A city library group wants returned books moved from its return points to the sorting room without staff pushing trolleys all day. It needs a mobile book-return robot: a self-driving base with a screen, and a wheeled book bin that it fetches, moves and leaves without help. Staff also push the bin by hand. The robot works indoors among readers, on hard floors and thin carpet, and shows them where it is going. About 100 are wanted a year. The libraries already have 24 V charging stations.

| Need | Target or limit |
|---|---|
| Books | 80 kg, at least 110 litres |
| Load on the surface under the books | 800 N |
| Fall of the first book into an empty bin | at most 150 mm below the rim |
| Bin rim, also on the move (return chutes) | at most 950 mm high |
| Aisles | turns round within 1200 mm; at most 820 mm wide |
| Speed, loaded, on a clear straight | at least 1 m/s |
| Floors | 1:12 ramps, 5 mm door sills |
| Running time | 8 h at an average of 100 W, 24 V |
| Charging station's contacts | 122 and 154 mm above the floor |
| Middle of the screen, for seated and standing readers | 900 to 1200 mm high |
| Push on the bin's handle, also while the robot has the bin | 300 N |
| Push on the screen | 200 N |
| Mass with empty bin | at most 130 kg |
| Safety | ISO 3691-4; no finger reaches moving drive parts |
| Cost to make | €12,000 each; €30,000 for all tooling |

## Design

**What the brief asks of the machine**

I count on 80 kg for the base, 38 kg for the bin and 80 kg of books: 198 kg, or 1940 N. A 1:12 ramp asks 1940 / 12 = 162 N of pull, plus some 40 N of rolling drag. The sill is harder. The aisle and the bin's rim height settle the layout.

**Carry the bin, don't tow it**

A base with a 670 mm bin behind it would be about 1650 mm long and couldn't turn in a 1200 mm aisle. So the base backs under the bin and lifts it. The bin is a 570 mm wide tunnel on four castored legs. The base is 524 mm wide, 538 over its side bumpers, which leaves 16 mm each side.

The drive wheels sit on one axle at the middle of the base. The farthest point, the bin's push handle, then sweeps a circle of about 1030 mm. With the axle at the rear casters, 320 mm back, the front bumper would sweep more than 1600 mm.

The stack is a 300 mm deck, a table at 368 mm when raised, a 20 mm bin frame and the book space. It puts the rim at 855 mm.

**Keeping the drive wheels on a ramp**

With six wheels fixed to a stiff chassis, the front casters are 320 / 12 = 27 mm up when the axle reaches the foot of a ramp, and the drive wheels hang 13 mm in the air. Sprung wheels would cure that, but they need about 540 N of spring force for the loaded sill, out of the bare base's 785 N.

Instead, each drive wheel shares a rocker with the rear caster on its side. The pivot is 130 mm behind the axle and 190 mm ahead of the caster, so the wheel takes 190/320 of the pivot's load. With the centre of mass near the axle, the two tyres carry about 42% of the weight, loaded or empty: 820 N loaded. The ramp's foot turns a rocker 3.4° of its 4.4°.

**Wheel drives**

- Two front casters with 75 mm wheels carry 560 N. Pushing them up 5 mm takes 0.58 × 560 = 325 N.
- Each wheel has a 200 W servo, 0.64 N m, and a 20:1 planetary reducer: 0.64 × 20 × 0.9 = 11.5 N m rated, 23 N m peak.
- On a 75 mm radius that is 307 N rated and 613 N peak for the pair. The ramp stays within the rating; the sill uses the peak for a moment.
- Grip at a friction of 0.6 is 490 N at rest. Driving forward, the rockers take about a third of the pull off the tyres' load, which leaves 0.6 × (820 − 410 / 3) = 410 N. The sill's need rises to about 350 N, since the front casters then carry more.
- 3000 rpm / 20 on a 150 mm wheel gives 1.18 m/s.
- The 1 N m motor brakes give 2 × 1 × 20 / 0.075 = 533 N at the treads, so grip sets the limit, far above the ramp's 162 N.

Two 6004 bearings sit inside the dished wheel, the outer one in the tread's middle plane. The reducer's shaft therefore carries torque only. The rocker pivots on a 16 mm pin in bronze bushes.

**Lifting 34 mm clear**

The table travels 60 mm. The first 26 mm closes the gap to the standing bin; the rest lifts its casters 34 mm. Two 16 × 5 ball screws, joined by one belt, keep the table level from side to side, and four 16 mm rods in ball bushings take side loads and fore-and-aft tilt. A single screw would leave all tilting load to the rods. The belt and its pulleys run in a fixed pan of 1.5 mm aluminium, screwed up under the lift plate, since a test finger would otherwise reach them. The pan stays 5 mm above the wheel motors at the top of their swing.

For 1500 N the screws need 1500 × 5 / (2π × 0.9) = 1330 N mm. Through the 20:36 pulleys and the 10:1 reducer that is about 0.08 N m, a quarter of the 100 W servo's rating. The bin and books weigh 1160 N. Ball screws run back under load, so the motor has a brake.

Two 20 mm pins find conical sockets under the bin even 12 mm off centre. A photoelectric eye must see a reflector on the bin's front before the table rises, so a reversed bin isn't lifted.

**A book floor that sinks**

110 litres on a third of a square metre is 330 mm deep, too far for a book to fall on a fixed floor. The books lie on a tray 90 mm below the rim, on two wide coil springs. Together they give 1.8 N/mm, which matches loosely packed books of about 0.54 kg per litre: the tray sinks about as fast as the pile grows. After 300 mm, at about 600 N, metal seats take over. A steel scissor on each side, joined by a torsion tube, keeps the tray level under one-sided piles.

**Materials and processes for a hundred a year**

- *Covers:* injection moulds for half-metre shells would cost tens of thousands of euros each and break the tooling limit. The lower covers and upper bands are 3 mm ABS, vacuum formed with 1° draft and trimmed on a router.
- *Chassis:* laser-cut and bent S235, welded. Pivot bores are reamed after welding; scalloped sills let the reamer in.
- *Bin:* a stock 30 mm quarter-round extrusion for posts and rim, on a welded steel tube frame. Liner and outer panels are 1.5 mm 5052 aluminium, about 2.2 m². In steel they would add 17 kg and exceed the mass limit.
- *Mast:* an extruded 6063 channel on four M8 screws, between ABS shells bent from sheet. A 200 N push at the screen makes 200 × 0.73 = 146 N m, about 1.6 kN on each front screw.
- *Small shaped pieces:* slot corners, rim corners and screen bezel are sintered PA12, without tools.
- *Turned and milled pieces:* hubs and axles are C45; wheel rims and swing arms are 6061.

**Seeing people, and stopping**

Two 270° safety scanners stand in diagonal corners of a slot round the base, so that each looks along two sides. Bumper edges, four cliff sensors and a stop button at each end join them on a programmable safety controller. Buttons and edges remove motor torque and open two contactors in series. Scanners and cliff sensors stop the wheels with the contactors closed.

**Power and cables**

A 25.6 V, 40 Ah lithium iron phosphate pack holds 1024 Wh; eight hours at 100 W use 800. Two copper bars in the front cover, 32 mm apart about a height of 138 mm, meet the station's contacts.

Cables run in two slotted ducts on the lift plate and are tied along girders and trays. Free lengths cross to the rocking motors and the table's switches. No cable joins bin and base.

**Assembly and service**

The chassis takes casters, drive modules, bumpers and floor electrics first, then the lift, built aside on its own plate. Trays and scanners follow, then the deck with mast, bands and lights, then the table. The lower covers slide on last, their notches passing over the bumpers. With the front cover and bumper off, the battery slides out forward. With the lower covers and a side bumper off, a wheel comes out sideways.

**Check against the brief**

- Books: room met, 126 litres up to the liner's edge, for 110. 80 kg is within the lift's 1500 N, but the bin's floor under it is to be tested, as the next line says.
- 800 N under the books: to be tested. I estimate that the bin's 2 mm floor yields from about 870 N, a thin margin.
- First book: met, 90 mm of 150.
- Rim: met, 855 mm carried, of 950.
- Turning: met, about 1030 mm of 1200. Width: met, about 730 mm of 820 with the bin's casters and pedals swung out.
- Speed: met on a clear straight, 1.18 m/s for 1. In reverse, in turns and at mapped steps it is held to 0.3 m/s. The cliff sensors can stop it only from there: at full speed, stopping within the tyres' grip takes at least 1.18² × 198 / (2 × 490) = 0.28 m, and they look 0.12 m past the front casters. A safety-rated sensor must look farther.
- Ramp and sill: met by calculation. At the ramp's foot the rear floor edge clears by only about 5 mm. Thin carpet's drag has to be measured; a ramp leaves 307 − 162 = 145 N for it.
- Running time, voltage: met, with 1024 Wh for 800, at 25.6 V nominal.
- Charging contacts: met, 122 and 154 mm. The buyer has to be asked whether the stations give the pack's 29.2 V and 20 A.
- Screen: met, 1028 mm, within 900 to 1200.
- 300 N on the handle: missed. While it is carried, an empty bin tips at about 200 N. A latch on the table must hold the carried bin down. On the floor with all four wheels locked, an empty bin would tip at about 140 N. So only the rear casters lock their wheels, the front ones just their swivel: at a friction of 0.6, a push slides the bin from about 60 N, before it tips. Pulled backward with its pedals locked, it still tips at about 140 N, and a cure for that has to be worked out.
- 200 N on the screen: missed, since the base rocks, and otherwise to be tested, above all the 6 mm deck under the mast. Without a bin, the base also rocks back about 4° on its rocker pivots, from roughly 785 × 130 / 953 = 107 N. A lock must hold the rockers while the robot stands; the base then tips only from roughly 785 × 298 / 1028 = 228 N, with the rear casters' wheels swung 22 mm forward.
- Mass: met as drawn; 105 kg budgeted, about 118 kg of 130 summed from the pieces. The missing cures must fit in the rest.
- ISO 3691-4: missed, since the bin's legs shade part of the scanners' view, and otherwise to be tested. More sensors must watch the shaded areas; their number and places have to be worked out.
- Fingers: missed at the drive wheels. The tyres run 29 mm inside the side bumpers, which end 28 mm above the floor, so a finger reaches them. A guard on each swing arm must close the gap and still clear the sills. The lift is closed. The table's skirt closes the deck opening, and the pan under the lift plate encloses the belt and its pulleys. Its gaps are about 4 mm at most, and the idler's slot in the plate above is 8.6 mm wide, too narrow for the 12 mm test finger.
- Showing the way: not shown. Screen and lights are there; their signals for turns and reversing have to be worked out.
- Cost: not costed. Quotes must show both, €12,000 each and €30,000 of tooling. Formed covers, laser-cut sheet, stock extrusion and printed corners serve it.

Fetching without help is missed: a bin caster left turned inward blocks the base. Swivels that can't stay there have to be worked out, or the buyer asked whether staff can always park the bin lengthwise and lock its pedals.

**Open points**

The model that follows doesn't yet have the cures for these five. Each can hurt someone, so each holds up release:

- the tipping bin
- the rocking base
- the scanners' blind areas
- the drive wheels within a finger's reach
- drops ahead at full speed

design.py (build123d, millimetres) builds the pieces and their assembly, and ends with product, the parts list, where each made piece names the folder of its shop programs. Its other words: bodies: what moves as one, the first standing still; joins: how the copies of a body hold; joints: a tree, each at 0 in the pose drawn; stops: copies that meet at the end of a range; loops: pins that close a linkage; couples: gears, screws, belts and cables; rolls: how it runs on the floor; springs: their two ends; cables: drawn only; order: each copy with the way it comes from, and how far; show: about six seconds of the product at work; along: threaded on before the wire is fixed; carries: the load of its use; yearly: how many are made in a year; spec: the ratings, loads, sizes and flows of such a product; drives: what moves each axis; tools: tool points with their payload. Part 1 of 5:

FILE: design.py
"""Mobile book-return robot: a self-driving lifting base with a screen mast, and the castored book bin that it carries."""

import math

from build123d import *


# ---------------------------------------------------------------- sizes: base, outside
BASE_L, BASE_W, BASE_R = 920, 524, 95
FLOOR_Z, FLOOR_T = 24, 4
FLOOR_TOP = FLOOR_Z + FLOOR_T
COVER_TOP, BAND_Z, BAND_TOP = 183, 240, 299
COVER_H, BAND_H = COVER_TOP - FLOOR_TOP, BAND_TOP - BAND_Z
WALL, DRAFT, EDGE_R, SEAM = 3, 1, 8, 1
LEDGE_IN, WAIST_IN, WAIST_R, FOOT_OUT = 24, 57, 25, 35
WAIST_X, WAIST_Y = BASE_W / 2 - WAIST_IN, BASE_L / 2 - WAIST_IN
SLOT_H = BAND_Z - COVER_TOP - 2
LIGHT_X, LIGHT_Y = 150, 345
BAND_OPENING = (352, 742, 40)
DECK_TOP, DECK_T = 300, 6
DECK_Z = DECK_TOP - DECK_T
PILLAR_X, SPACER_X, PILLAR_Y = 185, 220, 365
MID_SPACER, SIDE_PILLAR_Y, PILLAR_NOTCH = (230, 40), 150, 13
SCANNER_X, SCANNER_Y = WAIST_X + 2, WAIST_Y + 2  # outside both walls of the slot, so that each looks along two sides
SCANNER_Z, SCANNER_D, SCANNER_HEAD_D = 150, 60, 50
STOP_X, START_X, BUTTON_Z, PANEL_HOLE = 92, -102, 269, 22.5
DEPTH_SLIT, DEPTH_Z, DEPTH_Y = (64, 10), 264, 442
DOCK_CAMERA_X = 165
CHARGE_WINDOW, CHARGE_Z, CONTACT, CONTACT_PITCH, CONTACT_SCREW_X = (120, 56), 138, (110, 16), 32, 36
SLEEVE_D, SLEEVE_FLANGE = 8, (12, 2)  # behind the charging contacts
HATCH, HATCH_Z, HATCH_T, HATCH_LIP = (84, 40), 128, 1, (32, 7)
SWITCH_WINDOW, SWITCH_SCREW_UP, RELEASE_X, MAGNET_D, MAGNET_AT = (76, 32), 21, 25, 6, (34.5, 12.5)
RATING_PLATE, RATING_Z, RATING_T, RIVET_D, RIVET_IN = (74, 44), 78, 1, 2, 4
END_BUMPER_L, END_BUMPER_OUT, SIDE_BUMPER_L, SIDE_BUMPER_OUT, BUMPER_H, BUMPER_UP = 296, 31, 620, 10, 20, 10.5
BUMPER_NOTCH_H = BUMPER_UP + BUMPER_H / 2 + 1
END_SCREWS = [(x, y) for x in (-160, 160) for y in (12, 122)]
SIDE_SCREW_YS, SIDE_SCREW_UP = (95, 285), 32
END_RAIL_SCREWS, SIDE_RAIL_SCREWS = (-130, 130), (-260, -100, 100, 260)
END_LEAD_AT, SIDE_LEAD_AT = -110, -140  # where a safety edge's lead goes in
ANTENNA_X, ANTENNA_Y, ANTENNA_H = 205, 394, 108
EYE_X, EYE_Y, EYE_UP, BRACKET_T = 160, 382, 48, 3
EYE_LEAD, CABLE_BUSH_D = (EYE_X, EYE_Y - 14), 8

# ---------------------------------------------------------------- sizes: mast and screen
MAST_W, MAST_D, MAST_R, MAST_Y, MAST_H = 150, 60, 7, 418, 630
MAST_SEAM_Y = -6
FRONT_SHELL_SCREWS, REAR_SHELL_SCREWS, HEAD_SCREW_UP = (1, (94, 268, 435)), (-13, (55, 225, 400)), 615
SPINE_WALL, SPINE_PORT, SPINE_GAP, MAST_WAY = 3, (52, 20), 36, (60, 34, 12)
WINDOW_TOP_W, WINDOW_LOW_W, WINDOW_H, WINDOW_UP, LENS_UP = 128, 112, 62, 566, 552
MAST_HATCH, MAST_HATCH_UP, MAST_HATCH_SCREWS = (54, 200), 518, [(x, y) for x in (-22, 22) for y in (-85, 10)]
HEAD_W, HEAD_H, HEAD_D, HEAD_R, HEAD_TILT, BEZEL_T = 196, 165, 66, 14, 18, 8
SCREEN_OUT, SCREEN_UP = 44, 98
GLASS, PANEL = (176, 134), (154, 119)  # a 7 inch 4:3 module
BEZEL_SCREWS, INSERT_D, INSERT_L = [(s * 50, -BEZEL_T - 7) for s in (1, -1)], 4, 6  # on each side of the head
CHIN_OUT, CHIN_DROP = 56, 27

# ---------------------------------------------------------------- sizes: chassis, all
GIRDER_X, GIRDER_T, GIRDER_L, GIRDER_Y, GIRDER_TOP, GIRDER_FLANGE = 105, 3, 400, 240, 152, 25
GIRDER_SCREW_X, GIRDER_SCREWS = 121, (-180, -135, -65, 0, 65, 135, 180)
CASTER_X, CASTER_Y, CASTER_H, CASTER_D, CASTER_TRAIL, CASTER_HOLES = 174, 320, 102, 75, 22, (73, 45)
GIRDER_WINDOW, GIRDER_WINDOW_UP, GIRDER_WINDOWS = (36, 76, 16), 62, (-165, 0, 165)
TIE_HOLE, GIRDER_TIES, GIRDER_TIE_UP, TRAY_TIES = 6.5, (-190, -120, -45, 45, 120, 190), 100, (-60, -20, 20, 60)  # for push-in cable ties
CLINCH = {4: (7.9, 2, 5.4), 6: (11, 4, 8.7)}  # self-clinching nuts: body, height, hole
SHELF_T, SHELF_R, SHELF_L, SHELF_OUT = 6, 8, 116, 244
SHELF_TOP = CASTER_H + SHELF_T
REAR_SHELF_L, REAR_SHELF_TOP = 50, SCANNER_Z - SHELF_T
BRACKET_SCREWS, SCANNER_SCREWS, BRACKET_HALF, BRACKET_REACH = [(-4, 48), (11, 48)], [(-16, 0), (16, 0)], 25, (-16, 55)
UPRIGHT_X, UPRIGHT_W, UPRIGHT_H, ROOT_GAP = 143, 48, 134, 0.15
WHEEL_BAY = 160  # the gap in floor edge and sills by which a wheel comes out
TRAY_T, TRAY_W = 3, 260
TRAY_TOP = GIRDER_TOP + TRAY_T
REAR_TRAY_Y, REAR_TRAY_L, LID_Y, LID_L = -327, 130, 296, 192
TRAY_SCREW_YS = (305, 375)
LID_PILLAR = (94, 228)
BATTERY, BATTERY_Y, BATTERY_SCREW, BATTERY_TONGUE = (200, 320, 116), 250, (60, 170), (80, 10, 3)

# ---------------------------------------------------------------- sizes: wheel drive, out from the middle
WHEEL_D, WHEEL_W, WHEEL_X, RIM_D = 150, 40, 220, 134
AXLE_Z = WHEEL_D / 2
FRAME, PILOT_D, FLANGE_PCD, SHAFT_D, KEY = 60, 50, 70, 14, 5  # 60 mm servo flange, DIN 6885 key
DRIVE_STATOR_L, LIFT_STATOR_L, BRAKE_L, ENCODER_L = 62, 46, 22, 16
DRIVE_REDUCER_L, LIFT_REDUCER_L, DRIVE_RATIO, LIFT_RATIO = 64, 48, 20, 10
REDUCER_X, ARM_WEB, ARM_T, ARM_R, ARM_SEAT = 170, 12, 34, 42, 16
ARM_X = REDUCER_X + ARM_WEB
ARM_MID = ARM_X - ARM_T / 2
PIVOT_BACK, BUFFER_AHEAD, SWING = 130, 78, 4.4
ARM_RECESS, ARM_NOSE, ARM_TAIL, ARM_HALF = (-95, 56), 100, 185, CASTER_H - AXLE_Z
BEAM_T, BEAM_SCREW_YS, BEAM_NECK, BEAM_PAD = 10, (-105, -172), (165, 205), (92, 64)
RIB_H, RIB_TOP = 14, 72
PIN_D, BUSH_D, BUSH_FLANGE, LUG_T, LUG_R, LUG_PLAY = 16, 22, 3, 6, 18, 0.2
LUG_GAP = ARM_T + 2 * (BUSH_FLANGE + LUG_PLAY)
BEARING_BORE, BEARING_D, BEARING_W, BEARING_X = 20, 42, 12, 202  # 6004-2RS
HUB_X = BEARING_X + 2 * BEARING_W
AXLE_X, HUB_BORE, HUB_L, HUB_PILOT, HUB_PCD = 174, 17, 20, 34, 52
BUFFER_GAP, BUFFER_L, BUFFER_ROD_L = 16, 16, 110
BUSH_TIGHT, BEARING_TIGHT, RUBBER_TIGHT = 0.04, 0.01, 0.4  # on the diameter: r7 bush, k5 seat, rubber

# ---------------------------------------------------------------- sizes: lift, drawn raised
LIFT_Y, STROKE, LEAD = -35, 60, 5
LIFT_PLATE_T = 8
LIFT_TOP = GIRDER_TOP + LIFT_PLATE_T
LIFT_SCREW_YS = (-240, -60, 60, 175)
SCREW_X, LIFT_MOTOR_Y, IDLER_Y, IDLER_D = 65, -115, 13, 30
IDLER_SLOT = (8, 46)  # with the idler drawn back the belt has 16 to spare, and needs 10 to pass the pulleys' flanges
SMALL_TEETH, LARGE_TEETH, BELT_PITCH, BELT_W, BELT_T, BELT_Z = 20, 36, 5, 15, 1.7, 139  # HTD 5M
SUPPORT_H, SUPPORT_PCD, NUT_PCD, NUT_L, NUT_FLANGE, NUT_Z = 28, 44, 38, 42, 10, 254  # FK12 and SFU1605
SCREW_TOP = NUT_Z + NUT_L + 4
ROD_X, ROD_Y, ROD_D, BUSHING_L, BUSHING_PCD = 145, 180, 16, 70, 38  # LMF16L
OVERRUN, STOP_POST_Y = 2, 45  # this far past each end of the stroke the rods' washers meet the lift plate, or the table its posts
ROD_Z = GIRDER_TOP - OVERRUN
TABLE_W, TABLE_L, TABLE_TOP, TABLE_T, SKIRT_T, SKIRT_H, MAT_T = 340, 480, 368, 6, 1.5, 73, 3
TABLE_FLOAT = 1  # play of the table's screws, which are tightened with the table down
SKIRT_TOP = TABLE_TOP - MAT_T
TABLE_Z = SKIRT_TOP - SKIRT_T - TABLE_T
DOCK_PIN_Y, DOCK_PIN_D, DOCK_PIN_H, BIN_SENSOR_X = 200, 20, 15, 70
LIMIT_Y, LIMIT_SCREWS, LIMIT_REACH = 38, (20, 34), 16  # the switches stand 1 off the ball nut's flange
DUCT, DUCT_X, DUCT_WALL, DUCT_PITCH, DUCT_SCREW_YS = (20, 420, 40), 104, 1, 20, (-190, 0, 190)
GUARD_X, GUARD_Y, GUARD_H, GUARD_T, GUARD_LIP, GUARD_MID = 99, 91, 28, 1.5, 17, -56  # the belt's guard: half sizes and height inside

# ---------------------------------------------------------------- sizes: electrics, as (width, length, height) and places
DRIVER, DRIVER_AT = (44, 110, 72), [(66, -180), (-66, -180), (0, -180)]
CONTACTOR, CONTACTOR_AT = (38, 38, 50), [(72, -340), (0, -340), (205, 210)]
TERMINALS, TERMINALS_AT = (44, 60, 26), [(-72, -322)]
CONVERTER, CONVERTER_AT = (44, 90, 40), [(228, -205)]
RESISTOR, RESISTOR_AT = (24, 28, 12), [(36, -285)]
SAFETY_RELAY, SAFETY_RELAY_X, POWER_X = (44, 90, 45), -90, 22
RADIO, RADIO_AT = (74, 84, 25), [(-205, 185)]
FUSE, FUSE_AT = (24, 44, 24), [(215, 125)]
SPEAKER, SPEAKER_AT = (50, 40, 22), [(65, -410)]
FAN, FAN_AT = (50, 50, 15), [(-60, -408)]
COMPUTER, COMPUTER_Y = (96, 170, 48), 336
CLIFF_X, CLIFF_Y = 146, 436
LUG_OUT = 6
POWER_BOARD, CONTROL_BOARD, CONTROL_Y, LIGHT_BOARD, BOARD_T, BOARD_UP, BOARD_MARGIN = (150, 90), (110, 64), 238, (290, 10), 1.6, 8, 5
POWER_PLUGS = {"supply": (-52, -33), "safety": (-26, -33), "radio": (0, -33), "lights": (52, -33), "control": (-40, 35), "charger": (10, 35), "fan": (45, 35)}
CONTROL_INPUTS = ("safety", "rear bin", "eye", "front bin", "lower limit", "upper limit")
CONTROL_PLUGS = {name: (14 * k - 35, -26) for k, name in enumerate(CONTROL_INPUTS)}
CONTROL_PLUGS |= {"power": (-34, 26), "drivers": (-10, 26), "battery": (10, 26), "computer": (32, 26)}
LIGHT_PLUG_X = 138

# ---------------------------------------------------------------- sizes: bin, drawn as carried
BIN_W, BIN_L, BIN_TOP, BIN_FOOT, POST = 630, 670, 855, 124, 30
POST_X, POST_Y, RIM_Z = BIN_W / 2 - POST, BIN_L / 2 - POST, BIN_TOP - POST
SLOT_MID, SLOT_W, CORE_AT, SKIN_T, SKIN_OUT, SKIN_GRIP = 15, 8.2, 13.5, 1.5, 28, 4.5  # 3030R, slot 8
RAIL_H, TUBE_WALL = 20, 2
RAIL_TOP = TABLE_TOP + RAIL_H
BEARER_W, END_TUBE_W, LEG, FOOT_T = 50, 25, (25, 40), 12
LEG_X, LEG_Y = POST_X + SKIN_T + LEG[0] / 2, POST_Y - LEG[1] / 2
LEG_BOLT_OFF, SKIRT_SCREW_OFF = 79, 94  # above and below a leg's middle, so that one leg serves both hands
FLANGE_SCREWS = (-220, -80, 80, 220)  # none in the dock pins' way
SHEET_SCREW, SHEET_PILOT, SHEET_CLEAR = 3.5, 2.8, 3.9
ARCH_L, ARCH_TOP, ARCH_R = 410, 230, 35
BIN_CASTER_H, BIN_CASTER_D, BIN_CASTER_TRAIL, BIN_CASTER_TURNS = 90, 65, 24, (25, -50, 80, -90)
BIN_STEM_L, BIN_RAISED = 18, BIN_FOOT - BIN_CASTER_H
REFLECTOR = (40, 22)
HANDLE_X, HANDLE_Z, HANDLE_D, HANDLE_R, HANDLE_RISE, HANDLE_STUB, HANDLE_ARM, HANDLE_COLLAR = 235, 762, 16, 30, 25, 31, 63, 6
BAIL_Z, BAIL_OUT, BAIL_D, BAIL_DROP, BAIL_IN = 778, 43, 12, 66, 30
HANDLE_BAR = (578, 30, 8)
HANDLE_SPIGOT = SKIN_OUT - SLOT_MID - HANDLE_BAR[2] / 2
TUB_X, TUB_Y, TUB_R, TUB_FLOOR_T, TUB_TOP = POST_X - 1, POST_Y - 1, 15, 2, 835
TUB_Z = RAIL_TOP + TUB_FLOOR_T
BOOK_TRAY_TOP, BOOK_TRAY_T, BOOK_TRAY_GAP, BOOK_TRAVEL = 765, 2, 4, 300
BOOK_TRAY_X, BOOK_TRAY_Y = TUB_X - SKIN_T - BOOK_TRAY_GAP, TUB_Y - SKIN_T - BOOK_TRAY_GAP
TUB_SCREW_X, SEAT_Y, SEAT_D, SEAT_WALL, TRAY_STOP_Y, TRAY_STOP_D = 150, 185, 196, 2, 150, 16
SEAT_H = (BOOK_TRAY_TOP - BOOK_TRAY_T - TUB_Z - BOOK_TRAVEL) / 2
BOOK_SPRING_D, BOOK_SPRING_WIRE, BOOK_SPRING_FREE, BOOK_SPRING_COILS = 215, 7, 415, 3
BOOK_SPRING_L = BOOK_TRAY_TOP - BOOK_TRAY_T - TUB_Z
BOOK, BOOK_LEAN, BOOK_Y = (198, 122, 14), 18, 25

# ---------------------------------------------------------------- sizes: the scissor that keeps the floating floor level
SCISSOR_X, SCISSOR_Y, SCISSOR_L, SCISSOR_T, SCISSOR_GAP, SCISSOR_MID_R, SCISSOR_END_R = 200, -262, 540, 4, 5, 16, 9
TORSION_D, BOBBIN_D, BOBBIN_HEAD_D, BOBBIN_PLAY = 25, 12, 20, 0.4
TRACK_T, TRACK_L, TRACK_H, TRACK_WAIST, TRACK_FOOT, TRACK_PIN_UP = 3, 584, 35, 20, 26, 21
TRACK_SCREW_X, TRACK_SCREW_YS = 17, (-255, -85, 85, 255)
SCISSOR_RISE = BOOK_SPRING_L - 2 * TRACK_PIN_UP
SCISSOR_SPAN, SCISSOR_FLAT = (math.sqrt(SCISSOR_L**2 - rise**2) for rise in (SCISSOR_RISE, SCISSOR_RISE - BOOK_TRAVEL))

PITCH = {3: 0.5, 4: 0.7, 5: 0.8, 6: 1, 8: 1.25, 12: 1.75}
CLEAR = {3: 3.4, 4: 4.5, 5: 5.5, 6: 6.6, 8: 9}
EDGE_BREAK, HAND_OPENING = 0.3, 30  # the chamfer on a large sheet piece's outline, and on its openings and slots over this length
STANDING = (Align.CENTER, Align.CENTER, Align.MIN)
HANGING = (Align.CENTER, Align.CENTER, Align.MAX)
LEAN_COS, LEAN_SIN = math.cos(math.radians(DRAFT)), math.sin(math.radians(DRAFT))

# The drafted outer faces of a rear cover and of a rear band, and the screen's face on the head.
END_FACE = Plane((0, -BASE_L / 2, 0), (1, 0, 0), (0, -LEAN_COS, LEAN_SIN))
SIDE_FACE = Plane((BASE_W / 2, 0, 0), (0, 1, 0), (LEAN_COS, 0, LEAN_SIN))
OTHER_SIDE_FACE = Plane((-BASE_W / 2, 0, 0), (0, -1, 0), (-LEAN_COS, 0, LEAN_SIN))
BAND_FACE = Plane((0, -BASE_L / 2, 0), (1, 0, 0), (0, -LEAN_COS, -LEAN_SIN))
SCREEN_FACE = Plane((0, SCREEN_OUT, SCREEN_UP), (-1, 0, 0), (0, math.cos(math.radians(HEAD_TILT)), math.sin(math.radians(HEAD_TILT))))


# ---------------------------------------------------------------- features
def level(z):
    return Plane.XY.offset(z)


def underside(z=0):
    """Looks down; x is kept and y runs the other way."""
    return Plane((0, 0, z), (1, 0, 0), (0, 0, -1))


def four(x, y):
    return [(x, y), (x, -y), (-x, -y), (-x, y)]


def pair(x, y):
    return [(x, y), (-x, y)]


def ring(pcd, count=4, start=45):
    return [(pcd / 2 * math.cos(a), pcd / 2 * math.sin(a)) for a in (math.radians(start + 360 * k / count) for k in range(count))]


def drill(face, spots, d, depth):
    with Locations(face), Locations(*spots):
        Cylinder(d / 2, depth, align=HANGING, mode=Mode.SUBTRACT)


def tap(face, spots, m, depth):
    """A blind thread, with its tap drill three pitches deeper."""
    drill(face, spots, m, depth)
    drill(face, spots, round(m - PITCH[m], 1), depth + 3 * PITCH[m])


def countersink(face, spots, m, depth):
    """Seat and clearance hole for ISO 10642."""
    drill(face, spots, CLEAR[m], depth)
    with Locations(face), Locations(*spots):
        Cone(CLEAR[m] / 2, 1.12 * m, 1.12 * m - CLEAR[m] / 2, align=HANGING, mode=Mode.SUBTRACT)


def hand_openings(face):
    return [wire for wire in face.inner_wires() if max(wire.bounding_box().size) > HAND_OPENING]


def open_edges(face):
    """The cut edges of a plate's face that a hand meets."""
    return [edge for wire in (face.outer_wire(), *hand_openings(face)) for edge in wire.edges()]


def disc(d, z0, z1, mode=Mode.ADD):
    with Locations((0, 0, z0)):
        Cylinder(d / 2, z1 - z0, align=STANDING, mode=mode)


def block(x0, x1, y0, y1, z0, z1, mode=Mode.ADD):
    with Locations(((x0 + x1) / 2, (y0 + y1) / 2, (z0 + z1) / 2)):
        Box(abs(x1 - x0), abs(y1 - y0), abs(z1 - z0), mode=mode)


def outline(points, plane=Plane.XZ):
    with BuildSketch(plane) as sketch:
        Polygon(*points, align=None)
    return sketch.sketch


def rounded(plane, size, r, spots=((0, 0),)):
    with BuildSketch(plane) as sketch:
        with Locations(*spots):
            RectangleRounded(*size, r)
    return sketch.sketch


def plan(plane, inset):
    """The base's outline, set in all round."""
    return rounded(plane, (BASE_W - 2 * inset, BASE_L - 2 * inset), BASE_R - inset)


def bent(plane, path, t, radii):
    """Section of a bent sheet: one face follows the path, the metal lies to its left. Radii are the inside ones."""
    near = [Vector(p) for p in path]
    lefts = [Vector(0, 0, 1).cross(b - a).normalized() for a, b in zip(near, near[1:])]
    pairs = list(zip([lefts[0], *lefts], [*lefts, lefts[-1]]))
    far = [p + (a + b) * (t / (1 + a.dot(b))) for p, (a, b) in zip(near, pairs)]
    with BuildSketch(plane) as sketch:
        Polygon(*near, *far[::-1], align=None)
        for k, r in enumerate(radii, 1):
            inside, outside = (far, near) if pairs[k][0].cross(pairs[k][1]).Z > 0 else (near, far)
            fillet(sketch.vertices().sort_by_distance(inside[k])[0], r)
            fillet(sketch.vertices().sort_by_distance(outside[k])[0], r + t)
    return sketch.sketch


def pan(half_x, half_y, depth, t, short):
    """A sheet with its top at z = 0 and four flanges folded down, which stop short of the corners."""
    for plane, half, along in ((Plane.XZ, half_x, half_y), (Plane.YZ, half_y, half_x)):
        extrude(bent(plane, [(half, -depth), (half, 0), (-half, 0), (-half, -depth)], t, (t, t)), along - short, both=True)


# ---------------------------------------------------------------- covers
def drafted_body(height, inset=0, beyond=0):
    """Solid form of a cover: rim at z = 0, closed end at height, which is negative for a band."""
    way = math.copysign(1, height)
    with BuildPart() as body:
        extrude(plan(Plane((0, 0, -way * beyond), (1, 0, 0), (0, 0, way)), inset - beyond * LEAN_SIN / LEAN_COS), abs(height) - inset + beyond, taper=DRAFT)
        fillet(body.edges().group_by(Axis.Z)[-1 if way > 0 else 0], EDGE_R - inset)
    return body.part


def half_shell(height):
    add(drafted_body(height))
    add(drafted_body(height, WALL, 1), mode=Mode.SUBTRACT)
    split(bisect_by=Plane.XZ.offset(SEAM / 2), keep=Keep.TOP)


def ledge_opening(plane):
    return plan(plane, LEDGE_IN)


def scanner_opening(plane):
    with BuildSketch(plane) as sketch:
        with Locations((SCANNER_X, 20 - SCANNER_Y)):
            SlotCenterToCenter(40, SCANNER_D + 4, rotation=90)  # the cover slides off past the scanner
    return sketch.sketch


def bumper_notches():
    """Places and sizes of the cuts in a cover's rim, by which it slides off over the bumpers."""
    across = 11
    return [((0, WALL / 2 - BASE_L / 2), (END_BUMPER_L + 2, across))] + [(spot, (across, SIDE_BUMPER_L / 2 + 12)) for spot in pair(BASE_W / 2 - WALL / 2, 5 - SIDE_BUMPER_L / 4)]


def lower_cover(window, window_z, rivets):
    with BuildPart() as cover:
        half_shell(COVER_H)
        split(bisect_by=level(SEAM / 2), keep=Keep.TOP)
        extrude(ledge_opening(level(COVER_H)), -EDGE_R, mode=Mode.SUBTRACT)
        extrude(scanner_opening(level(COVER_H)), -EDGE_R, mode=Mode.SUBTRACT)
        extrude(rounded(Plane.XZ.offset(BASE_L / 2), window, 4, [(0, window_z - FLOOR_TOP)]), -10, mode=Mode.SUBTRACT)
        for spot, size in bumper_notches():
            extrude(rounded(Plane.XY, size, 3.2, [spot]), BUMPER_NOTCH_H, mode=Mode.SUBTRACT)
        drill(END_FACE.offset(1), END_SCREWS, CLEAR[4], WALL + 2)
        if rivets:
            drill(END_FACE.offset(1), rivets, RIVET_D + 0.1, WALL + 2)
        for face, way in ((SIDE_FACE, -1), (OTHER_SIDE_FACE, 1)):
            drill(face.offset(1), [(way * y, SIDE_SCREW_UP) for y in SIDE_SCREW_YS], CLEAR[4], WALL + 2)
    return cover.part


RATING_RIVETS = four(RATING_PLATE[0] / 2 - RIVET_IN, RATING_PLATE[1] / 2 - RIVET_IN)
WALL_RIVETS = [(x, y + RATING_Z - FLOOR_TOP) for x, y in RATING_RIVETS]


def make_rear_cover():
    return lower_cover(SWITCH_WINDOW, HATCH_Z, WALL_RIVETS)


def make_front_cover():
    return lower_cover(CHARGE_WINDOW, CHARGE_Z, [])


LIGHT_SCREW_IN, END_LIGHT_SCREWS, SIDE_LIGHT_SCREWS = 19, (-110, 110), (-290, -70, 70, 290)
CORNER_SCREWS = [(158, 381), (196, 352)]
BAND_LIGHT_SCREWS = [(x, LIGHT_SCREW_IN - WAIST_Y) for x in END_LIGHT_SCREWS] + [(s * (WAIST_X - LIGHT_SCREW_IN), y) for s in (1, -1) for y in SIDE_LIGHT_SCREWS if y < 0]
BAND_CORNER_SCREWS = [(s * x, -y) for s in (1, -1) for x, y in CORNER_SCREWS]
BAND_SPACERS = [(s * x, -y) for s in (1, -1) for x, y in ((SPACER_X, PILLAR_Y), MID_SPACER)]
DEPTH_SCREWS = [(s * 22.5, -DEPTH_Y) for s in (1, -1)]


def band(with_camera):
    with BuildPart() as shell:
        half_shell(-BAND_H)
        inside = level(WALL + 1 - BAND_H)
        extrude(rounded(inside, BAND_OPENING[:2], BAND_OPENING[2]), -WALL - 2, mode=Mode.SUBTRACT)
        drill(inside, pair(PILLAR_X, -PILLAR_Y), 15, WALL + 2)
        drill(inside, pair(PILLAR_X, -SIDE_PILLAR_Y), 13, WALL + 2)
        drill(inside, BAND_SPACERS, CLEAR[5], WALL + 2)
        drill(inside, BAND_LIGHT_SCREWS + BAND_CORNER_SCREWS + DEPTH_SCREWS * with_camera, CLEAR[3], WALL + 2)
        drill(BAND_FACE.offset(1), [(x, BUTTON_Z - BAND_TOP) for x in (STOP_X, START_X)], PANEL_HOLE, WALL + 2)
        if with_camera:
            extrude(rounded(Plane.XZ.offset(BASE_L / 2), DEPTH_SLIT, 4, [(0, DEPTH_Z - BAND_TOP)]), -8, mode=Mode.SUBTRACT)
    return shell.part


def make_rear_band():
    return band(False)


def make_front_band():
    return band(True)


MAST_BOLTS = [(x, MAST_Y + y) for x, y in four(*SPINE_PORT)]
DECK_PILLARS = four(PILLAR_X, PILLAR_Y) + four(PILLAR_X, SIDE_PILLAR_Y) + pair(*LID_PILLAR)
DECK_SPACERS = four(SPACER_X, PILLAR_Y) + four(*MID_SPACER)
EYE_FOOT_SCREWS = [(s * 9, 17) for s in (1, -1)]


def deck_blank():
    with BuildPart() as deck:
        extrude(plan(Plane.XY, WALL + 1), DECK_T)
        top = level(DECK_T)
        extrude(rounded(top, (TABLE_W + 6, TABLE_L + 6), 4, [(0, LIFT_Y)]), -DECK_T, mode=Mode.SUBTRACT)
        extrude(rounded(top, MAST_WAY[:2], MAST_WAY[2], [(0, MAST_Y)]), -DECK_T, mode=Mode.SUBTRACT)  # the mast's cables
        countersink(top, DECK_PILLARS + DECK_SPACERS, 5, DECK_T)
        drill(top, MAST_BOLTS, CLEAR[8], DECK_T)
        drill(top, [(s * ANTENNA_X, ANTENNA_Y) for s in (1, -1)], 12.5, DECK_T)
        drill(top, [(EYE_X + x, EYE_Y + y) for x, y in EYE_FOOT_SCREWS], 3, DECK_T)
        drill(top, [EYE_LEAD], CABLE_BUSH_D, DECK_T)
    return deck.part


def make_deck():
    with BuildPart() as deck:
        add(deck_blank())
        chamfer(open_edges(deck.faces().sort_by(Axis.Z)[-1]), EDGE_BREAK)
    return deck.part


def diffuser(length, screws, pillars=()):
    """Opal profile: a top flange for the light board, a web, and a foot that slopes out over the cover's ledge."""
    knee = 17 - SLOT_H
    with BuildPart() as strip:
        extrude(outline([(0, 0), (-25, 0), (-25, -3), (-2, -3), (-2, knee - 1.5), (FOOT_OUT - 1, -SLOT_H), (FOOT_OUT, -SLOT_H), (FOOT_OUT, 2 - SLOT_H), (0, knee)]), length / 2, both=True)
        drill(Plane.XY, [(-LIGHT_SCREW_IN, y) for y in screws], CLEAR[3], 3)
        for y in pillars:
            drill(Plane.XY, [(PILLAR_X - WAIST_X, y)], PILLAR_NOTCH, 3)
    return strip.part


def make_end_diffuser():
    return diffuser(2 * LIGHT_X, END_LIGHT_SCREWS)


def make_side_diffuser():
    return diffuser(2 * LIGHT_Y, SIDE_LIGHT_SCREWS, (SIDE_PILLAR_Y, -SIDE_PILLAR_Y))


def waist(inset, niche):
    with BuildSketch() as sketch:
        RectangleRounded(2 * (WAIST_X - inset), 2 * (WAIST_Y - inset), WAIST_R - inset)
        if niche:
            with Locations((SCANNER_X, -SCANNER_Y)):
                Circle(SCANNER_HEAD_D / 2 + 3 + inset, mode=Mode.SUBTRACT)
    return sketch.sketch


def slot_corner(niche):
    """Closes a corner of the slot between two diffusers: round the scanner, or with the docking camera in it."""
    way = -1 if niche else 1
    with BuildPart() as corner:
        extrude(plan(level(-SLOT_H), WAIST_IN - FOOT_OUT), 2)
        if niche:
            with Locations((SCANNER_X, -SCANNER_Y)):
                disc(SCANNER_D + 8, -SLOT_H, 2 - SLOT_H)
        extrude(waist(0, niche), -SLOT_H)
        extrude(Pos(0, 0, -7) * waist(2.5, niche), -SLOT_H, mode=Mode.SUBTRACT)
        block(LIGHT_X + 0.3, BASE_W, way * (LIGHT_Y + 0.3), way * BASE_L, -SLOT_H, 0, Mode.INTERSECT)
        drill(Plane.XY, [(PILLAR_X, way * PILLAR_Y)], 14, 7)
        drill(Plane.XY, [(x, way * y) for x, y in CORNER_SCREWS], 2.3, 7)
        if niche:
            drill(Plane.XY, [(SCANNER_X, -SCANNER_Y)], SCANNER_HEAD_D + 2, SLOT_H)
        else:
            drill(Plane.XZ.offset(3 - WAIST_Y), [(DOCK_CAMERA_X, -SLOT_H / 2)], 12.4, 4)
    return corner.part


def make_scanner_corner():
    return slot_corner(True)


def make_camera_corner():
    return slot_corner(False)


def make_hatch():
    """Pulled off by its lip; four magnets centre it in the cover's window and hold it on the switch plate."""
    edge = -HATCH[0] / 2
    with BuildPart() as hatch:
        extrude(rounded(Plane.XY, HATCH, 3), HATCH_T)
        extrude(bent(Plane.XZ, [(edge - 2.5, HATCH_LIP[1]), (edge - 2.5, 0), (edge + 2, 0)], HATCH_T, (HATCH_T,)), HATCH_LIP[0] / 2, both=True)
    return hatch.part


def make_rating_plate():
    with BuildPart() as plate:
        extrude(rounded(Plane.XY, RATING_PLATE, 3), RATING_T)
        drill(level(RATING_T), RATING_RIVETS, RIVET_D + 0.1, RATING_T)
    return plate.part


CONTACT_SCREWS = four(CONTACT_SCREW_X, CONTACT_PITCH / 2)


def make_charging_block():
    """Stands in the front cover's window; its flange is bonded to the inside."""
    with BuildPart() as carrier:
        extrude(rounded(Plane.XY, (CHARGE_WINDOW[0] - 1, CHARGE_WINDOW[1] - 1), 4), -WALL)
        extrude(rounded(level(-WALL), (CHARGE_WINDOW[0] + 24, CHARGE_WINDOW[1] + 12), 6), -3)
        extrude(rounded(Plane.XY, (CONTACT[0] + 0.6, CONTACT[1] + 0.6), 2, [(0, s * CONTACT_PITCH / 2) for s in (1, -1)]), -2, mode=Mode.SUBTRACT)
        drill(Plane.XY, CONTACT_SCREWS, SLEEVE_D + 0.4, 6)
    return carrier.part


def make_charging_contact():
    with BuildPart() as bar:
        extrude(rounded(Plane.XY, CONTACT, 2), 4)
        countersink(level(4), [(s * CONTACT_SCREW_X, 0) for s in (1, -1)], 4, 4)
    return bar.part


SLEEVE_L = 4 + SLEEVE_FLANGE[1]


def make_contact_sleeve():
    """Takes the screw's preload and the current through the plastic, from a contact bar to the lead's lug."""
    with BuildPart() as sleeve:
        disc(SLEEVE_FLANGE[0], 0, SLEEVE_FLANGE[1])
        disc(SLEEVE_D, SLEEVE_FLANGE[1], SLEEVE_L)
        disc(CLEAR[4], 0, SLEEVE_L, Mode.SUBTRACT)
    return sleeve.part


def bumper_rail(length, screws, lead):
    half = BUMPER_H / 2
    with BuildPart() as rail:
        extrude(outline([(-half, 0), (half, 0), (half, 7.5), (half - 4, 7.5), (half - 4, 6), (half - 1.5, 6), (half - 1.5, 1.5), (1.5 - half, 1.5), (1.5 - half, 6), (4 - half, 6), (4 - half, 7.5), (-half, 7.5)], Plane.YZ), length / 2, both=True)
        drill(level(1.5), [(x, 0) for x in screws], CLEAR[4], 1.5)
        drill(level(1.5), [(lead, 0)], CABLE_BUSH_D, 1.5)  # passes the lead's plug
    return rail.part


def make_end_bumper_rail():
    return bumper_rail(END_BUMPER_L, END_RAIL_SCREWS, END_LEAD_AT)


def make_side_bumper_rail():
    return bumper_rail(SIDE_BUMPER_L, SIDE_RAIL_SCREWS, SIDE_LEAD_AT)


def make_safety_edge(length, out):
    half = BUMPER_H / 2
    with BuildPart() as edge:
        extrude(outline([(1.5 - half, 4), (half - 1.5, 4), (half - 1.5, 6), (half - 4, 6), (half - 4, 7.5), (half, 7.5), (half, out), (-half, out), (-half, 7.5), (4 - half, 7.5), (4 - half, 6), (1.5 - half, 6)], Plane.YZ), length / 2, both=True)
        fillet(edge.edges().filter_by(Axis.X).group_by(Axis.Z)[-1], min(out - 8, 8))
    return edge.part


def make_eye_bracket():
    with BuildPart() as bracket:
        extrude(bent(Plane.YZ, [(0, EYE_UP + 24), (0, 0), (25, 0)], BRACKET_T, (BRACKET_T,)), 15, both=True)
        drill(level(BRACKET_T), EYE_FOOT_SCREWS, CLEAR[3], BRACKET_T)
        drill(Plane.XZ, [(0, EYE_UP + s * 12.7) for s in (1, -1)], CLEAR[3], BRACKET_T)
    return bracket.part


# ---------------------------------------------------------------- mast and screen
def mast_side(way, inset=0):
    """A side face of the mast: its x is forward on the right side and backward on the left, its y is up."""
    return Plane((way * (MAST_W / 2 - inset), 0, 0), (0, way, 0), (way, 0, 0))


def mast_screws(way, row):
    return [(way * row[0], z) for z in row[1]]


def head_side(way, inset=0):
    """A side face of the head, seen from the screen's face: its y runs out of the screen."""
    return Plane((way * (HEAD_W / 2 - inset), 0, 0), (0, way, 0), (way, 0, 0))


TONGUE_IN, BEZEL_LUG_IN = WALL + SPINE_WALL + 0.2, WALL + 0.2
MAST_FRONT = Plane((0, MAST_D / 2, 0), (-1, 0, 0), (0, 1, 0))
MAST_BACK = Plane.XZ.offset(MAST_D / 2)
HEAD_SCREWS = (FRONT_SHELL_SCREWS[0], (HEAD_SCREW_UP,))


def make_mast_spine():
    """Extruded channel with four screw ports, open behind for the cables."""
    w, d = MAST_W - 2 * WALL, MAST_D - 2 * WALL
    with BuildPart() as spine:
        with BuildSketch():
            RectangleRounded(w, d, MAST_R - WALL + 0.5)
            RectangleRounded(w - 2 * SPINE_WALL, d - 2 * SPINE_WALL, MAST_R - WALL - 1.5, mode=Mode.SUBTRACT)
            with Locations((0, -d / 2)):
                Rectangle(SPINE_GAP, 10, mode=Mode.SUBTRACT)
            with Locations(*four(*SPINE_PORT)):
                Circle(6.5)
                Circle(3.4, mode=Mode.SUBTRACT)
        extrude(amount=MAST_H)
        drill(underside(), four(*SPINE_PORT), 8, 22)
        drill(MAST_FRONT.offset(-WALL), [(0, LENS_UP)], 12.5, SPINE_WALL)
        drill(MAST_BACK.offset(-WALL), [(x, MAST_HATCH_UP + y) for x, y in MAST_HATCH_SCREWS], 3, SPINE_WALL)
        for way in (1, -1):
            drill(mast_side(way, WALL), mast_screws(way, FRONT_SHELL_SCREWS) + mast_screws(way, REAR_SHELL_SCREWS), 3, SPINE_WALL)
            drill(mast_side(way, WALL), mast_screws(way, HEAD_SCREWS), CLEAR[3], SPINE_WALL)
    return spine.part


def mast_shell(way, row):
    x, y, seam = way * MAST_W / 2, way * MAST_D / 2, MAST_SEAM_Y + way * 0.25
    extrude(bent(Plane.XY, [(x, seam), (x, y), (-x, y), (-x, seam)], WALL, (MAST_R - WALL,) * 2), MAST_H)
    for side in (1, -1):
        countersink(mast_side(side), mast_screws(side, row), 3, WALL)


def window_shape(plane, play):
    top, low, half = WINDOW_TOP_W / 2 + play, WINDOW_LOW_W / 2 + play, WINDOW_H / 2 + play
    with BuildSketch(plane) as sketch:
        Polygon((-low, -half), (low, -half), (top, half), (-top, half), align=None)
        fillet(sketch.vertices(), 3 + play)
    return sketch.sketch


def make_mast_front_shell():
    with BuildPart() as shell:
        mast_shell(1, FRONT_SHELL_SCREWS)
        extrude(Pos(0, 0, WINDOW_UP) * window_shape(MAST_FRONT, 0.3), -WALL, mode=Mode.SUBTRACT)
        for side in (1, -1):
            countersink(mast_side(side), mast_screws(side, HEAD_SCREWS), 3, WALL)
    return shell.part


def make_mast_rear_shell():
    with BuildPart() as shell:
        mast_shell(-1, REAR_SHELL_SCREWS)
        extrude(rounded(MAST_BACK, (MAST_HATCH[0] + 2, MAST_HATCH[1] + 2), 9, [(0, MAST_HATCH_UP)]), -WALL, mode=Mode.SUBTRACT)
    return shell.part


def make_camera_window():
    with BuildPart() as pane:
        extrude(window_shape(Plane.XY, 0), WALL)
        drill(level(WALL), [(0, LENS_UP - WINDOW_UP)], 17, WALL)
    return pane.part


def make_mast_hatch():
    with BuildPart() as hatch:
        extrude(rounded(Plane.XY, MAST_HATCH, 8), WALL)
        countersink(level(WALL), MAST_HATCH_SCREWS, 3, WALL)
    return hatch.part


def head_body(inset):
    """The leaning screen case and the neck that runs up into its back."""
    with BuildPart() as body:
        extrude(rounded(SCREEN_FACE, (HEAD_W - 2 * inset, HEAD_H - 2 * inset), HEAD_R - inset), inset - HEAD_D)
        fillet(body.faces().sort_by(Axis(SCREEN_FACE.origin, SCREEN_FACE.z_dir))[0].edges(), 10 - inset)
        extrude(rounded(level(inset), (MAST_W - 2 * inset, MAST_D - 2 * inset), MAST_R - inset), SCREEN_UP + 10)
    return body.part


def make_screen_housing():
    with BuildPart() as housing:
        add(head_body(0))
        extrude(outline([(MAST_D / 2 + 0.2, -CHIN_DROP), (MAST_D / 2 + 1.5, -CHIN_DROP), (CHIN_OUT, 4), (CHIN_OUT, 20), (MAST_D / 2 - 1, 20), (MAST_D / 2 - 1, 0), (MAST_D / 2 + 0.2, 0)], Plane.YZ), MAST_W / 2 - MAST_R, both=True)
        add(head_body(WALL), mode=Mode.SUBTRACT)
        split(bisect_by=SCREEN_FACE.offset(-BEZEL_T), keep=Keep.BOTTOM)
        extrude(rounded(level(WALL), (80, 34), 10), -WALL, mode=Mode.SUBTRACT)  # cable way
        extrude(rounded(SCREEN_FACE.offset(-HEAD_D), (13, 3), 1.4, [(20 * k - 70, HEAD_H / 2 - 13) for k in range(8)]), WALL, mode=Mode.SUBTRACT)
        for way in (1, -1):
            inner = MAST_W / 2 - TONGUE_IN
            block(way * (inner - 9), way * inner, -8, 10, HEAD_SCREW_UP - MAST_H - 9, 0)  # tongue in the spine
            drill(mast_side(way, TONGUE_IN), [(way * HEAD_SCREWS[0], HEAD_SCREW_UP - MAST_H)], INSERT_D + 0.1, 9)
            countersink(SCREEN_FACE.location * head_side(way).location, BEZEL_SCREWS, 3, WALL)
    return housing.part


def make_screen_bezel():
    with BuildPart() as bezel:
        extrude(rounded(Plane.XY, (HEAD_W, HEAD_H), HEAD_R), -BEZEL_T)
        fillet(bezel.edges().group_by(Axis.Z)[-1], 4)
        extrude(rounded(level(-BEZEL_T), (HEAD_W - 50, HEAD_H - 2 * WALL - 0.6), 3), -2)  # locating lip
        extrude(rounded(Plane.XY, (GLASS[0] + 2, GLASS[1] + 2), 6), -2, mode=Mode.SUBTRACT)
        extrude(rounded(Plane.XY, (PANEL[0] + 1, PANEL[1] + 1), 2), -BEZEL_T - 2, mode=Mode.SUBTRACT)
        for way in (1, -1):
            lug = head_side(way, BEZEL_LUG_IN)
            extrude(rounded(lug, (14, 16), 2, [(u, v + 2) for u, v in BEZEL_SCREWS]), -8)
            drill(lug, BEZEL_SCREWS, INSERT_D, 8)
    return bezel.part


def make_touch_screen():
    with BuildPart() as screen:
        extrude(rounded(Plane.XY, GLASS, 5), -2)
        extrude(rounded(level(-2), PANEL, 2), -8)
        block(-40, 40, -30, 30, -22, -10)
    return screen.part


# ---------------------------------------------------------------- chassis
def lug_spots(size):
    return [(0, s * (size[1] / 2 + LUG_OUT)) for s in (1, -1)]


def unit_screws(size, places):
    return [(x + u, y + v) for x, y in places for u, v in lug_spots(size)]


FLOOR_UNITS = [(DRIVER, DRIVER_AT), (CONTACTOR, CONTACTOR_AT), (TERMINALS, TERMINALS_AT), (CONVERTER, CONVERTER_AT), (RESISTOR, RESISTOR_AT), (RADIO, RADIO_AT), (FUSE, FUSE_AT), (SPEAKER, SPEAKER_AT), (FAN, FAN_AT)]
FLOOR_UNIT_SCREWS = [spot for size, places in FLOOR_UNITS for spot in unit_screws(size, places)]
BATTERY_SCREWS = [(s * BATTERY_SCREW[0], BATTERY_Y + BATTERY_SCREW[1]) for s in (1, -1)]


def floor_blank():
    with BuildPart() as plate:
        with BuildSketch():
            RectangleRounded(BASE_W - 2, BASE_L - 2, BASE_R - 1)
            with Locations(*pair(CASTER_X, CASTER_Y)):
                Circle(63, mode=Mode.SUBTRACT)
            with Locations(*pair(CASTER_X, -CASTER_Y)):
                SlotOverall(138, 126, rotation=90, mode=Mode.SUBTRACT)
            with Locations((BASE_W / 2, 0), (-BASE_W / 2, 0)):
                RectangleRounded(BASE_W - 2 * WHEEL_X + WHEEL_W + 14, WHEEL_BAY - 10, 6, mode=Mode.SUBTRACT)
            with Locations((ARM_X + 2, 0), (-ARM_X - 2, 0)):
                RectangleRounded(40, 70, 6, mode=Mode.SUBTRACT)
            with Locations((0, BATTERY_Y - 75), (0, BATTERY_Y + 75)):
                RectangleRounded(140, 110, 20, mode=Mode.SUBTRACT)
            with Locations(*[(x + u, y) for x, y in FAN_AT + SPEAKER_AT for u in (-15, -5, 5, 15)]):
                SlotOverall(34, 5, rotation=90, mode=Mode.SUBTRACT)
        extrude(amount=FLOOR_T)
        top = level(FLOOR_T)
        drill(top, FLOOR_UNIT_SCREWS + BATTERY_SCREWS, 4, FLOOR_T)
        drill(top, pair(ARM_MID, BUFFER_AHEAD), CLEAR[8], FLOOR_T)
        drill(top, four(CLIFF_X, CLIFF_Y), 12, FLOOR_T)
    return plate.part


def make_floor_plate():
    with BuildPart() as plate:
        add(floor_blank())
        bottom, *_, top = plate.faces().sort_by(Axis.Z)
        chamfer(open_edges(bottom) + open_edges(top), EDGE_BREAK)
    return plate.part


def make_girder():
    height = GIRDER_TOP - FLOOR_TOP
    with BuildPart() as girder:
        extrude(bent(Plane.XZ, [(GIRDER_FLANGE, height), (0, height), (0, 0)], GIRDER_T, (GIRDER_T,)), GIRDER_L / 2, both=True)
        drill(level(height), [(GIRDER_SCREW_X - GIRDER_X, y) for y in GIRDER_SCREWS], CLINCH[6][2], GIRDER_T)
        web = Plane.YZ.offset(GIRDER_T)
        extrude(rounded(web, GIRDER_WINDOW[:2], GIRDER_WINDOW[2], [(y, GIRDER_WINDOW_UP) for y in GIRDER_WINDOWS]), -GIRDER_T, mode=Mode.SUBTRACT)
        drill(web, [(y, GIRDER_TIE_UP) for y in GIRDER_TIES], TIE_HOLE, GIRDER_T)
    return girder.part


def shelf(top, length):
    """Spans from a girder to a leg on the floor; origin on top, in line with the deck's pillar."""
    out = SHELF_OUT - PILLAR_X
    extrude(bent(Plane.XZ, [(out, FLOOR_TOP - top), (out, 0), (GIRDER_X + GIRDER_T - PILLAR_X, 0)], SHELF_T, (SHELF_R,)), length / 2, both=True)


def shelf_holes(middle):
    """For the pillar and a scanner's bracket, to either hand."""
    drill(Plane.XY, sorted({(0, s * (PILLAR_Y - middle)) for s in (1, -1)}), CLEAR[5], SHELF_T)
    drill(Plane.XY, [(SCANNER_X + x - PILLAR_X, s * (SCANNER_Y - y - middle)) for x, y in BRACKET_SCREWS for s in (1, -1)], 4, SHELF_T)


CASTER_SCREWS = four(CASTER_HOLES[0] / 2, CASTER_HOLES[1] / 2)


def make_caster_shelf():
    with BuildPart() as front:
        shelf(SHELF_TOP, SHELF_L)
        shelf_holes(CASTER_Y)
        drill(Plane.XY, [(CASTER_X - PILLAR_X + x, y) for x, y in CASTER_SCREWS], 6, SHELF_T)
    return front.part


def make_rear_shelf():
    """Stands clear above the rocking rear caster."""
    with BuildPart() as rear:
        shelf(REAR_SHELF_TOP, REAR_SHELF_L)
        shelf_holes(PILLAR_Y)
    return rear.part


def make_upright():
    """Backs the cover's end screws and the bumper; turned over for the other hand."""
    with BuildPart() as upright:
        block(-UPRIGHT_W / 2, UPRIGHT_W / 2, ROOT_GAP, UPRIGHT_H, -FLOOR_T / 2, FLOOR_T / 2)
        fillet(upright.edges().filter_by(Axis.Z).group_by(Axis.Y)[-1], 6)
        drill(level(FLOOR_T / 2), [(x - UPRIGHT_X, y) for x, y in END_SCREWS if x > 0] + [(END_RAIL_SCREWS[1] - UPRIGHT_X, BUMPER_UP)], 4, FLOOR_T)
    return upright.part


SWITCH_SCREWS = [(0, SWITCH_SCREW_UP), (0, -SWITCH_SCREW_UP)]


def make_switch_plate():
    """Holds the brake release, the main switch and the hand charger's socket, side by side."""
    up = HATCH_Z - FLOOR_TOP
    with BuildPart() as plate:
        block(-44, 44, ROOT_GAP, up + 31, -FLOOR_T, 0)
        fillet(plate.edges().filter_by(Axis.Z).group_by(Axis.Y)[-1], 6)
        extrude(rounded(Plane.XY, (18, 26), 2, [(0, up)]), -FLOOR_T, mode=Mode.SUBTRACT)
        countersink(Plane.XY, [(x, up + y) for x, y in SWITCH_SCREWS], 3, FLOOR_T)
        drill(Plane.XY, pair(RELEASE_X, up), 12.4, FLOOR_T)
        drill(Plane.XY, WALL_RIVETS, 6, FLOOR_T)
    return plate.part


def make_sill():
    """Backs the cover's side screws and the bumper, ahead of a wheel or, turned over, behind it."""
    top, face = SIDE_SCREW_UP + 10, level(FLOOR_T / 2)
    with BuildPart() as sill:
        block(WHEEL_BAY / 2, SIDE_BUMPER_L / 2, ROOT_GAP, top, -FLOOR_T / 2, FLOOR_T / 2)
        fillet(sill.edges().filter_by(Axis.Z).group_by(Axis.Y)[-1], 6)
        extrude(rounded(face, (150, 30), 6, [(PIVOT_BACK + 55, top)]), -FLOOR_T, mode=Mode.SUBTRACT)  # lets drill, reamer and pin reach the pivot
        drill(face, [(y, SIDE_SCREW_UP) for y in SIDE_SCREW_YS] + [(x, BUMPER_UP) for x in SIDE_RAIL_SCREWS if x > 0], 4, FLOOR_T)
        drill(face, [(-SIDE_LEAD_AT, BUMPER_UP)], CABLE_BUSH_D, FLOOR_T)
    return sill.part

def make_pivot_lug():
    with BuildPart() as lug:
        with BuildSketch():
            Circle(LUG_R)
            Rectangle(2 * LUG_R, AXLE_Z - FLOOR_TOP, align=(Align.CENTER, Align.MAX))
            Circle(PIN_D / 2, mode=Mode.SUBTRACT)
        extrude(amount=LUG_T)
    return lug.part


def make_pivot_rib():
    """Leads the pivot's load from the lugs, under the arm, into the girder."""
    web, inner, end = GIRDER_X + GIRDER_T, ARM_MID - LUG_GAP / 2, ARM_MID + LUG_GAP / 2 + LUG_T
    with BuildPart() as rib:
        extrude(outline([(web, 0), (end, 0), (end, RIB_H), (inner, RIB_H), (web + 8, RIB_TOP), (web, RIB_TOP)], Plane.XY), LUG_T / 2, both=True)
    return rib.part


def make_battery_stop():
    """The battery's tongue slides under it."""
    with BuildPart() as stop:
        block(-65, 65, 0, 20, 0, FLOOR_T)
        fillet(stop.edges().filter_by(Axis.Z).group_by(Axis.Y)[-1], 6)
        block(-BATTERY_TONGUE[0] / 2 - 1, BATTERY_TONGUE[0] / 2 + 1, 0, BATTERY_TONGUE[2] + 0.5, 0, FLOOR_T, Mode.SUBTRACT)
    return stop.part


def board_holes(size):
    return four(size[0] / 2 - BOARD_MARGIN, size[1] / 2 - BOARD_MARGIN)


def tray(y, length, way):
    extrude(rounded(Plane.XY, (TRAY_W, length), 6), TRAY_T)
    drill(level(TRAY_T), [(s * GIRDER_SCREW_X, way * at - y) for s in (1, -1) for at in TRAY_SCREW_YS], CLEAR[6], TRAY_T)


RELAY_SCREWS = unit_screws(SAFETY_RELAY, [(SAFETY_RELAY_X, REAR_TRAY_Y)])


def make_power_tray():
    with BuildPart() as plate:
        tray(REAR_TRAY_Y, REAR_TRAY_L, -1)
        drill(level(TRAY_T), [(x + POWER_X, y) for x, y in board_holes(POWER_BOARD)], 4.2, TRAY_T)
        drill(level(TRAY_T), [(x, y - REAR_TRAY_Y) for x, y in RELAY_SCREWS], CLINCH[4][2], TRAY_T)
        extrude(rounded(Plane.XY, (100, 50), 10, [(POWER_X, 0)]), TRAY_T, mode=Mode.SUBTRACT)
        drill(level(TRAY_T), [(x + POWER_X, s * (REAR_TRAY_L / 2 - 9)) for x in TRAY_TIES for s in (1, -1)], TIE_HOLE, TRAY_T)
    return plate.part


COMPUTER_SCREWS = [(v, COMPUTER_Y) for _, v in lug_spots(COMPUTER)]


def make_battery_lid():
    with BuildPart() as plate:
        tray(LID_Y, LID_L, 1)
        top = level(TRAY_T)
        drill(top, [(x, y + CONTROL_Y - LID_Y) for x, y in board_holes(CONTROL_BOARD)], 4.2, TRAY_T)
        drill(top, [(x, y - LID_Y) for x, y in COMPUTER_SCREWS], CLINCH[4][2], TRAY_T)
        drill(top, [(s * LID_PILLAR[0], LID_PILLAR[1] - LID_Y) for s in (1, -1)], CLEAR[5], TRAY_T)
        drill(top, [(s * GIRDER_SCREW_X, GIRDER_Y - LID_Y) for s in (1, -1)], CLEAR[6], TRAY_T)
        drill(top, [(x, CONTROL_Y + CONTROL_BOARD[1] / 2 + 8 - LID_Y) for x in TRAY_TIES], TIE_HOLE, TRAY_T)
    return plate.part


def make_scanner_bracket():
    """For the front scanner; origin under its middle."""
    drop, web, t = SCANNER_Z - SHELF_TOP, 34, BRACKET_T
    with BuildPart() as bracket:
        extrude(bent(Plane.YZ, [(BRACKET_REACH[1], t - drop), (web, t - drop), (web, 0), (BRACKET_REACH[0], 0)], t, (t, t)), BRACKET_HALF, both=True)
        block(-BRACKET_HALF, -12, 18, 60, -drop, 0, Mode.SUBTRACT)
        drill(Plane.XY, SCANNER_SCREWS, CLEAR[4], t)
        drill(level(t - drop), BRACKET_SCREWS, CLEAR[4], t)
    return bracket.part


def make_scanner_plate():
    """For the rear scanner; origin under its middle."""
    with BuildPart() as plate:
        block(-BRACKET_HALF, BRACKET_HALF, *BRACKET_REACH, -SHELF_T, 0)
        block(-BRACKET_HALF, -12, 18, 60, -SHELF_T, 0, Mode.SUBTRACT)
        fillet(plate.edges().filter_by(Axis.Z), 4)
        drill(Plane.XY, SCANNER_SCREWS + BRACKET_SCREWS, CLEAR[4], SHELF_T)
    return plate.part


def pillar(d, length):
    with BuildPart() as post:
        disc(d, 0, length)
        chamfer(post.edges().filter_by(GeomType.CIRCLE), 0.5)
        tap(level(length), [(0, 0)], 5, 13)
        tap(underside(), [(0, 0)], 5, 13)
    return post.part


def make_deck_pillar():
    return pillar(12, DECK_Z - SHELF_TOP)


def make_rear_pillar():
    return pillar(12, DECK_Z - REAR_SHELF_TOP)


def make_side_pillar():
    return pillar(12, DECK_Z - LIFT_TOP)


def make_lid_pillar():
    return pillar(12, DECK_Z - TRAY_TOP)


def make_band_spacer():
    return pillar(10, DECK_Z - BAND_Z - WALL)


# ---------------------------------------------------------------- wheel drive
def swing_arm_outline(plane):
    with BuildSketch(plane) as sketch:
        Circle(ARM_R)
        RectangleRounded(ARM_TAIL, 2 * ARM_HALF, 4, align=(Align.MAX, Align.CENTER))
        RectangleRounded(ARM_NOSE, ARM_SEAT, 3, align=(Align.MIN, Align.CENTER))
        fillet(sketch.vertices().filter_by(lambda p: abs(p.X) < ARM_R and abs(p.Y) > 1), 10)
    return sketch.sketch


def make_swing_arm():
    """Origin on the axle, at the outer face. Symmetric, so that one piece serves both sides."""
    with BuildPart() as arm:
        extrude(swing_arm_outline(Plane.XY), -ARM_T)
        block(*ARM_RECESS, -ARM_R, ARM_R, -ARM_T, -ARM_WEB, Mode.SUBTRACT)
        drill(Plane.XY, [(0, 0)], PILOT_D, ARM_WEB)
        drill(Plane.XY, ring(FLANGE_PCD), CLEAR[5], ARM_WEB)
        drill(Plane.XY, [(-PIVOT_BACK, 0)], BUSH_D, ARM_T)
        chamfer([e for e in arm.edges().filter_by(GeomType.CIRCLE) if e.is_closed and e.radius > 10], 0.5)
        drill(Plane.XZ.offset(ARM_SEAT / 2), [(BUFFER_AHEAD, -ARM_T / 2)], 12, ARM_SEAT)
        for way in (1, -1):
            tap(Plane((0, way * ARM_HALF, -ARM_T / 2), (1, 0, 0), (0, way, 0)), [(x, 0) for x in BEAM_SCREW_YS], 8, 18)
    return arm.part


def make_caster_beam():
    """Screwed on an arm, it makes a rocker of drive wheel and rear caster; its neck passes the lift's rod. Turned over for the other side."""
    inner, tip, heel = ARM_X - ARM_T, ARM_RECESS[0], 5 - ARM_TAIL
    left, right, front, back = CASTER_X - BEAM_PAD[0] / 2, CASTER_X + BEAM_PAD[0] / 2, BEAM_PAD[1] / 2 - CASTER_Y, -BEAM_PAD[1] / 2 - CASTER_Y
    top = level(BEAM_T / 2)
    with BuildPart() as beam:
        with BuildSketch() as sketch:
            Polygon((inner, tip), (inner, heel), (BEAM_NECK[0], heel - 15), (BEAM_NECK[0], front + 40), (left, front), (left, back), (right, back), (right, front), (BEAM_NECK[1], front + 40), (BEAM_NECK[1], heel + 15), (ARM_X, tip), align=None)
            fillet(sketch.vertices(), 6)
        extrude(amount=BEAM_T / 2, both=True)
        drill(top, [(ARM_MID, y) for y in BEAM_SCREW_YS], CLEAR[8], BEAM_T)
        drill(top, [(CASTER_X + x, y - CASTER_Y) for x, y in CASTER_SCREWS], 6, BEAM_T)
        drill(top, [(CASTER_X, -CASTER_Y)], 36, BEAM_T)
    return beam.part


def make_pivot_bush():
    r = (BUSH_D + BUSH_TIGHT) / 2
    with BuildPart() as bush:
        revolve(outline([(PIN_D / 2, BUSH_FLANGE), (14, BUSH_FLANGE), (14, 0), (r, 0), (r, -14.5), (r - 0.5, -15), (PIN_D / 2, -15)]), Axis.Z)
    return bush.part


PIN_GRIP = LUG_GAP + 2 * LUG_T + 0.2
PIN_GROOVE = (12, 1.5)  # DIN 6799 12
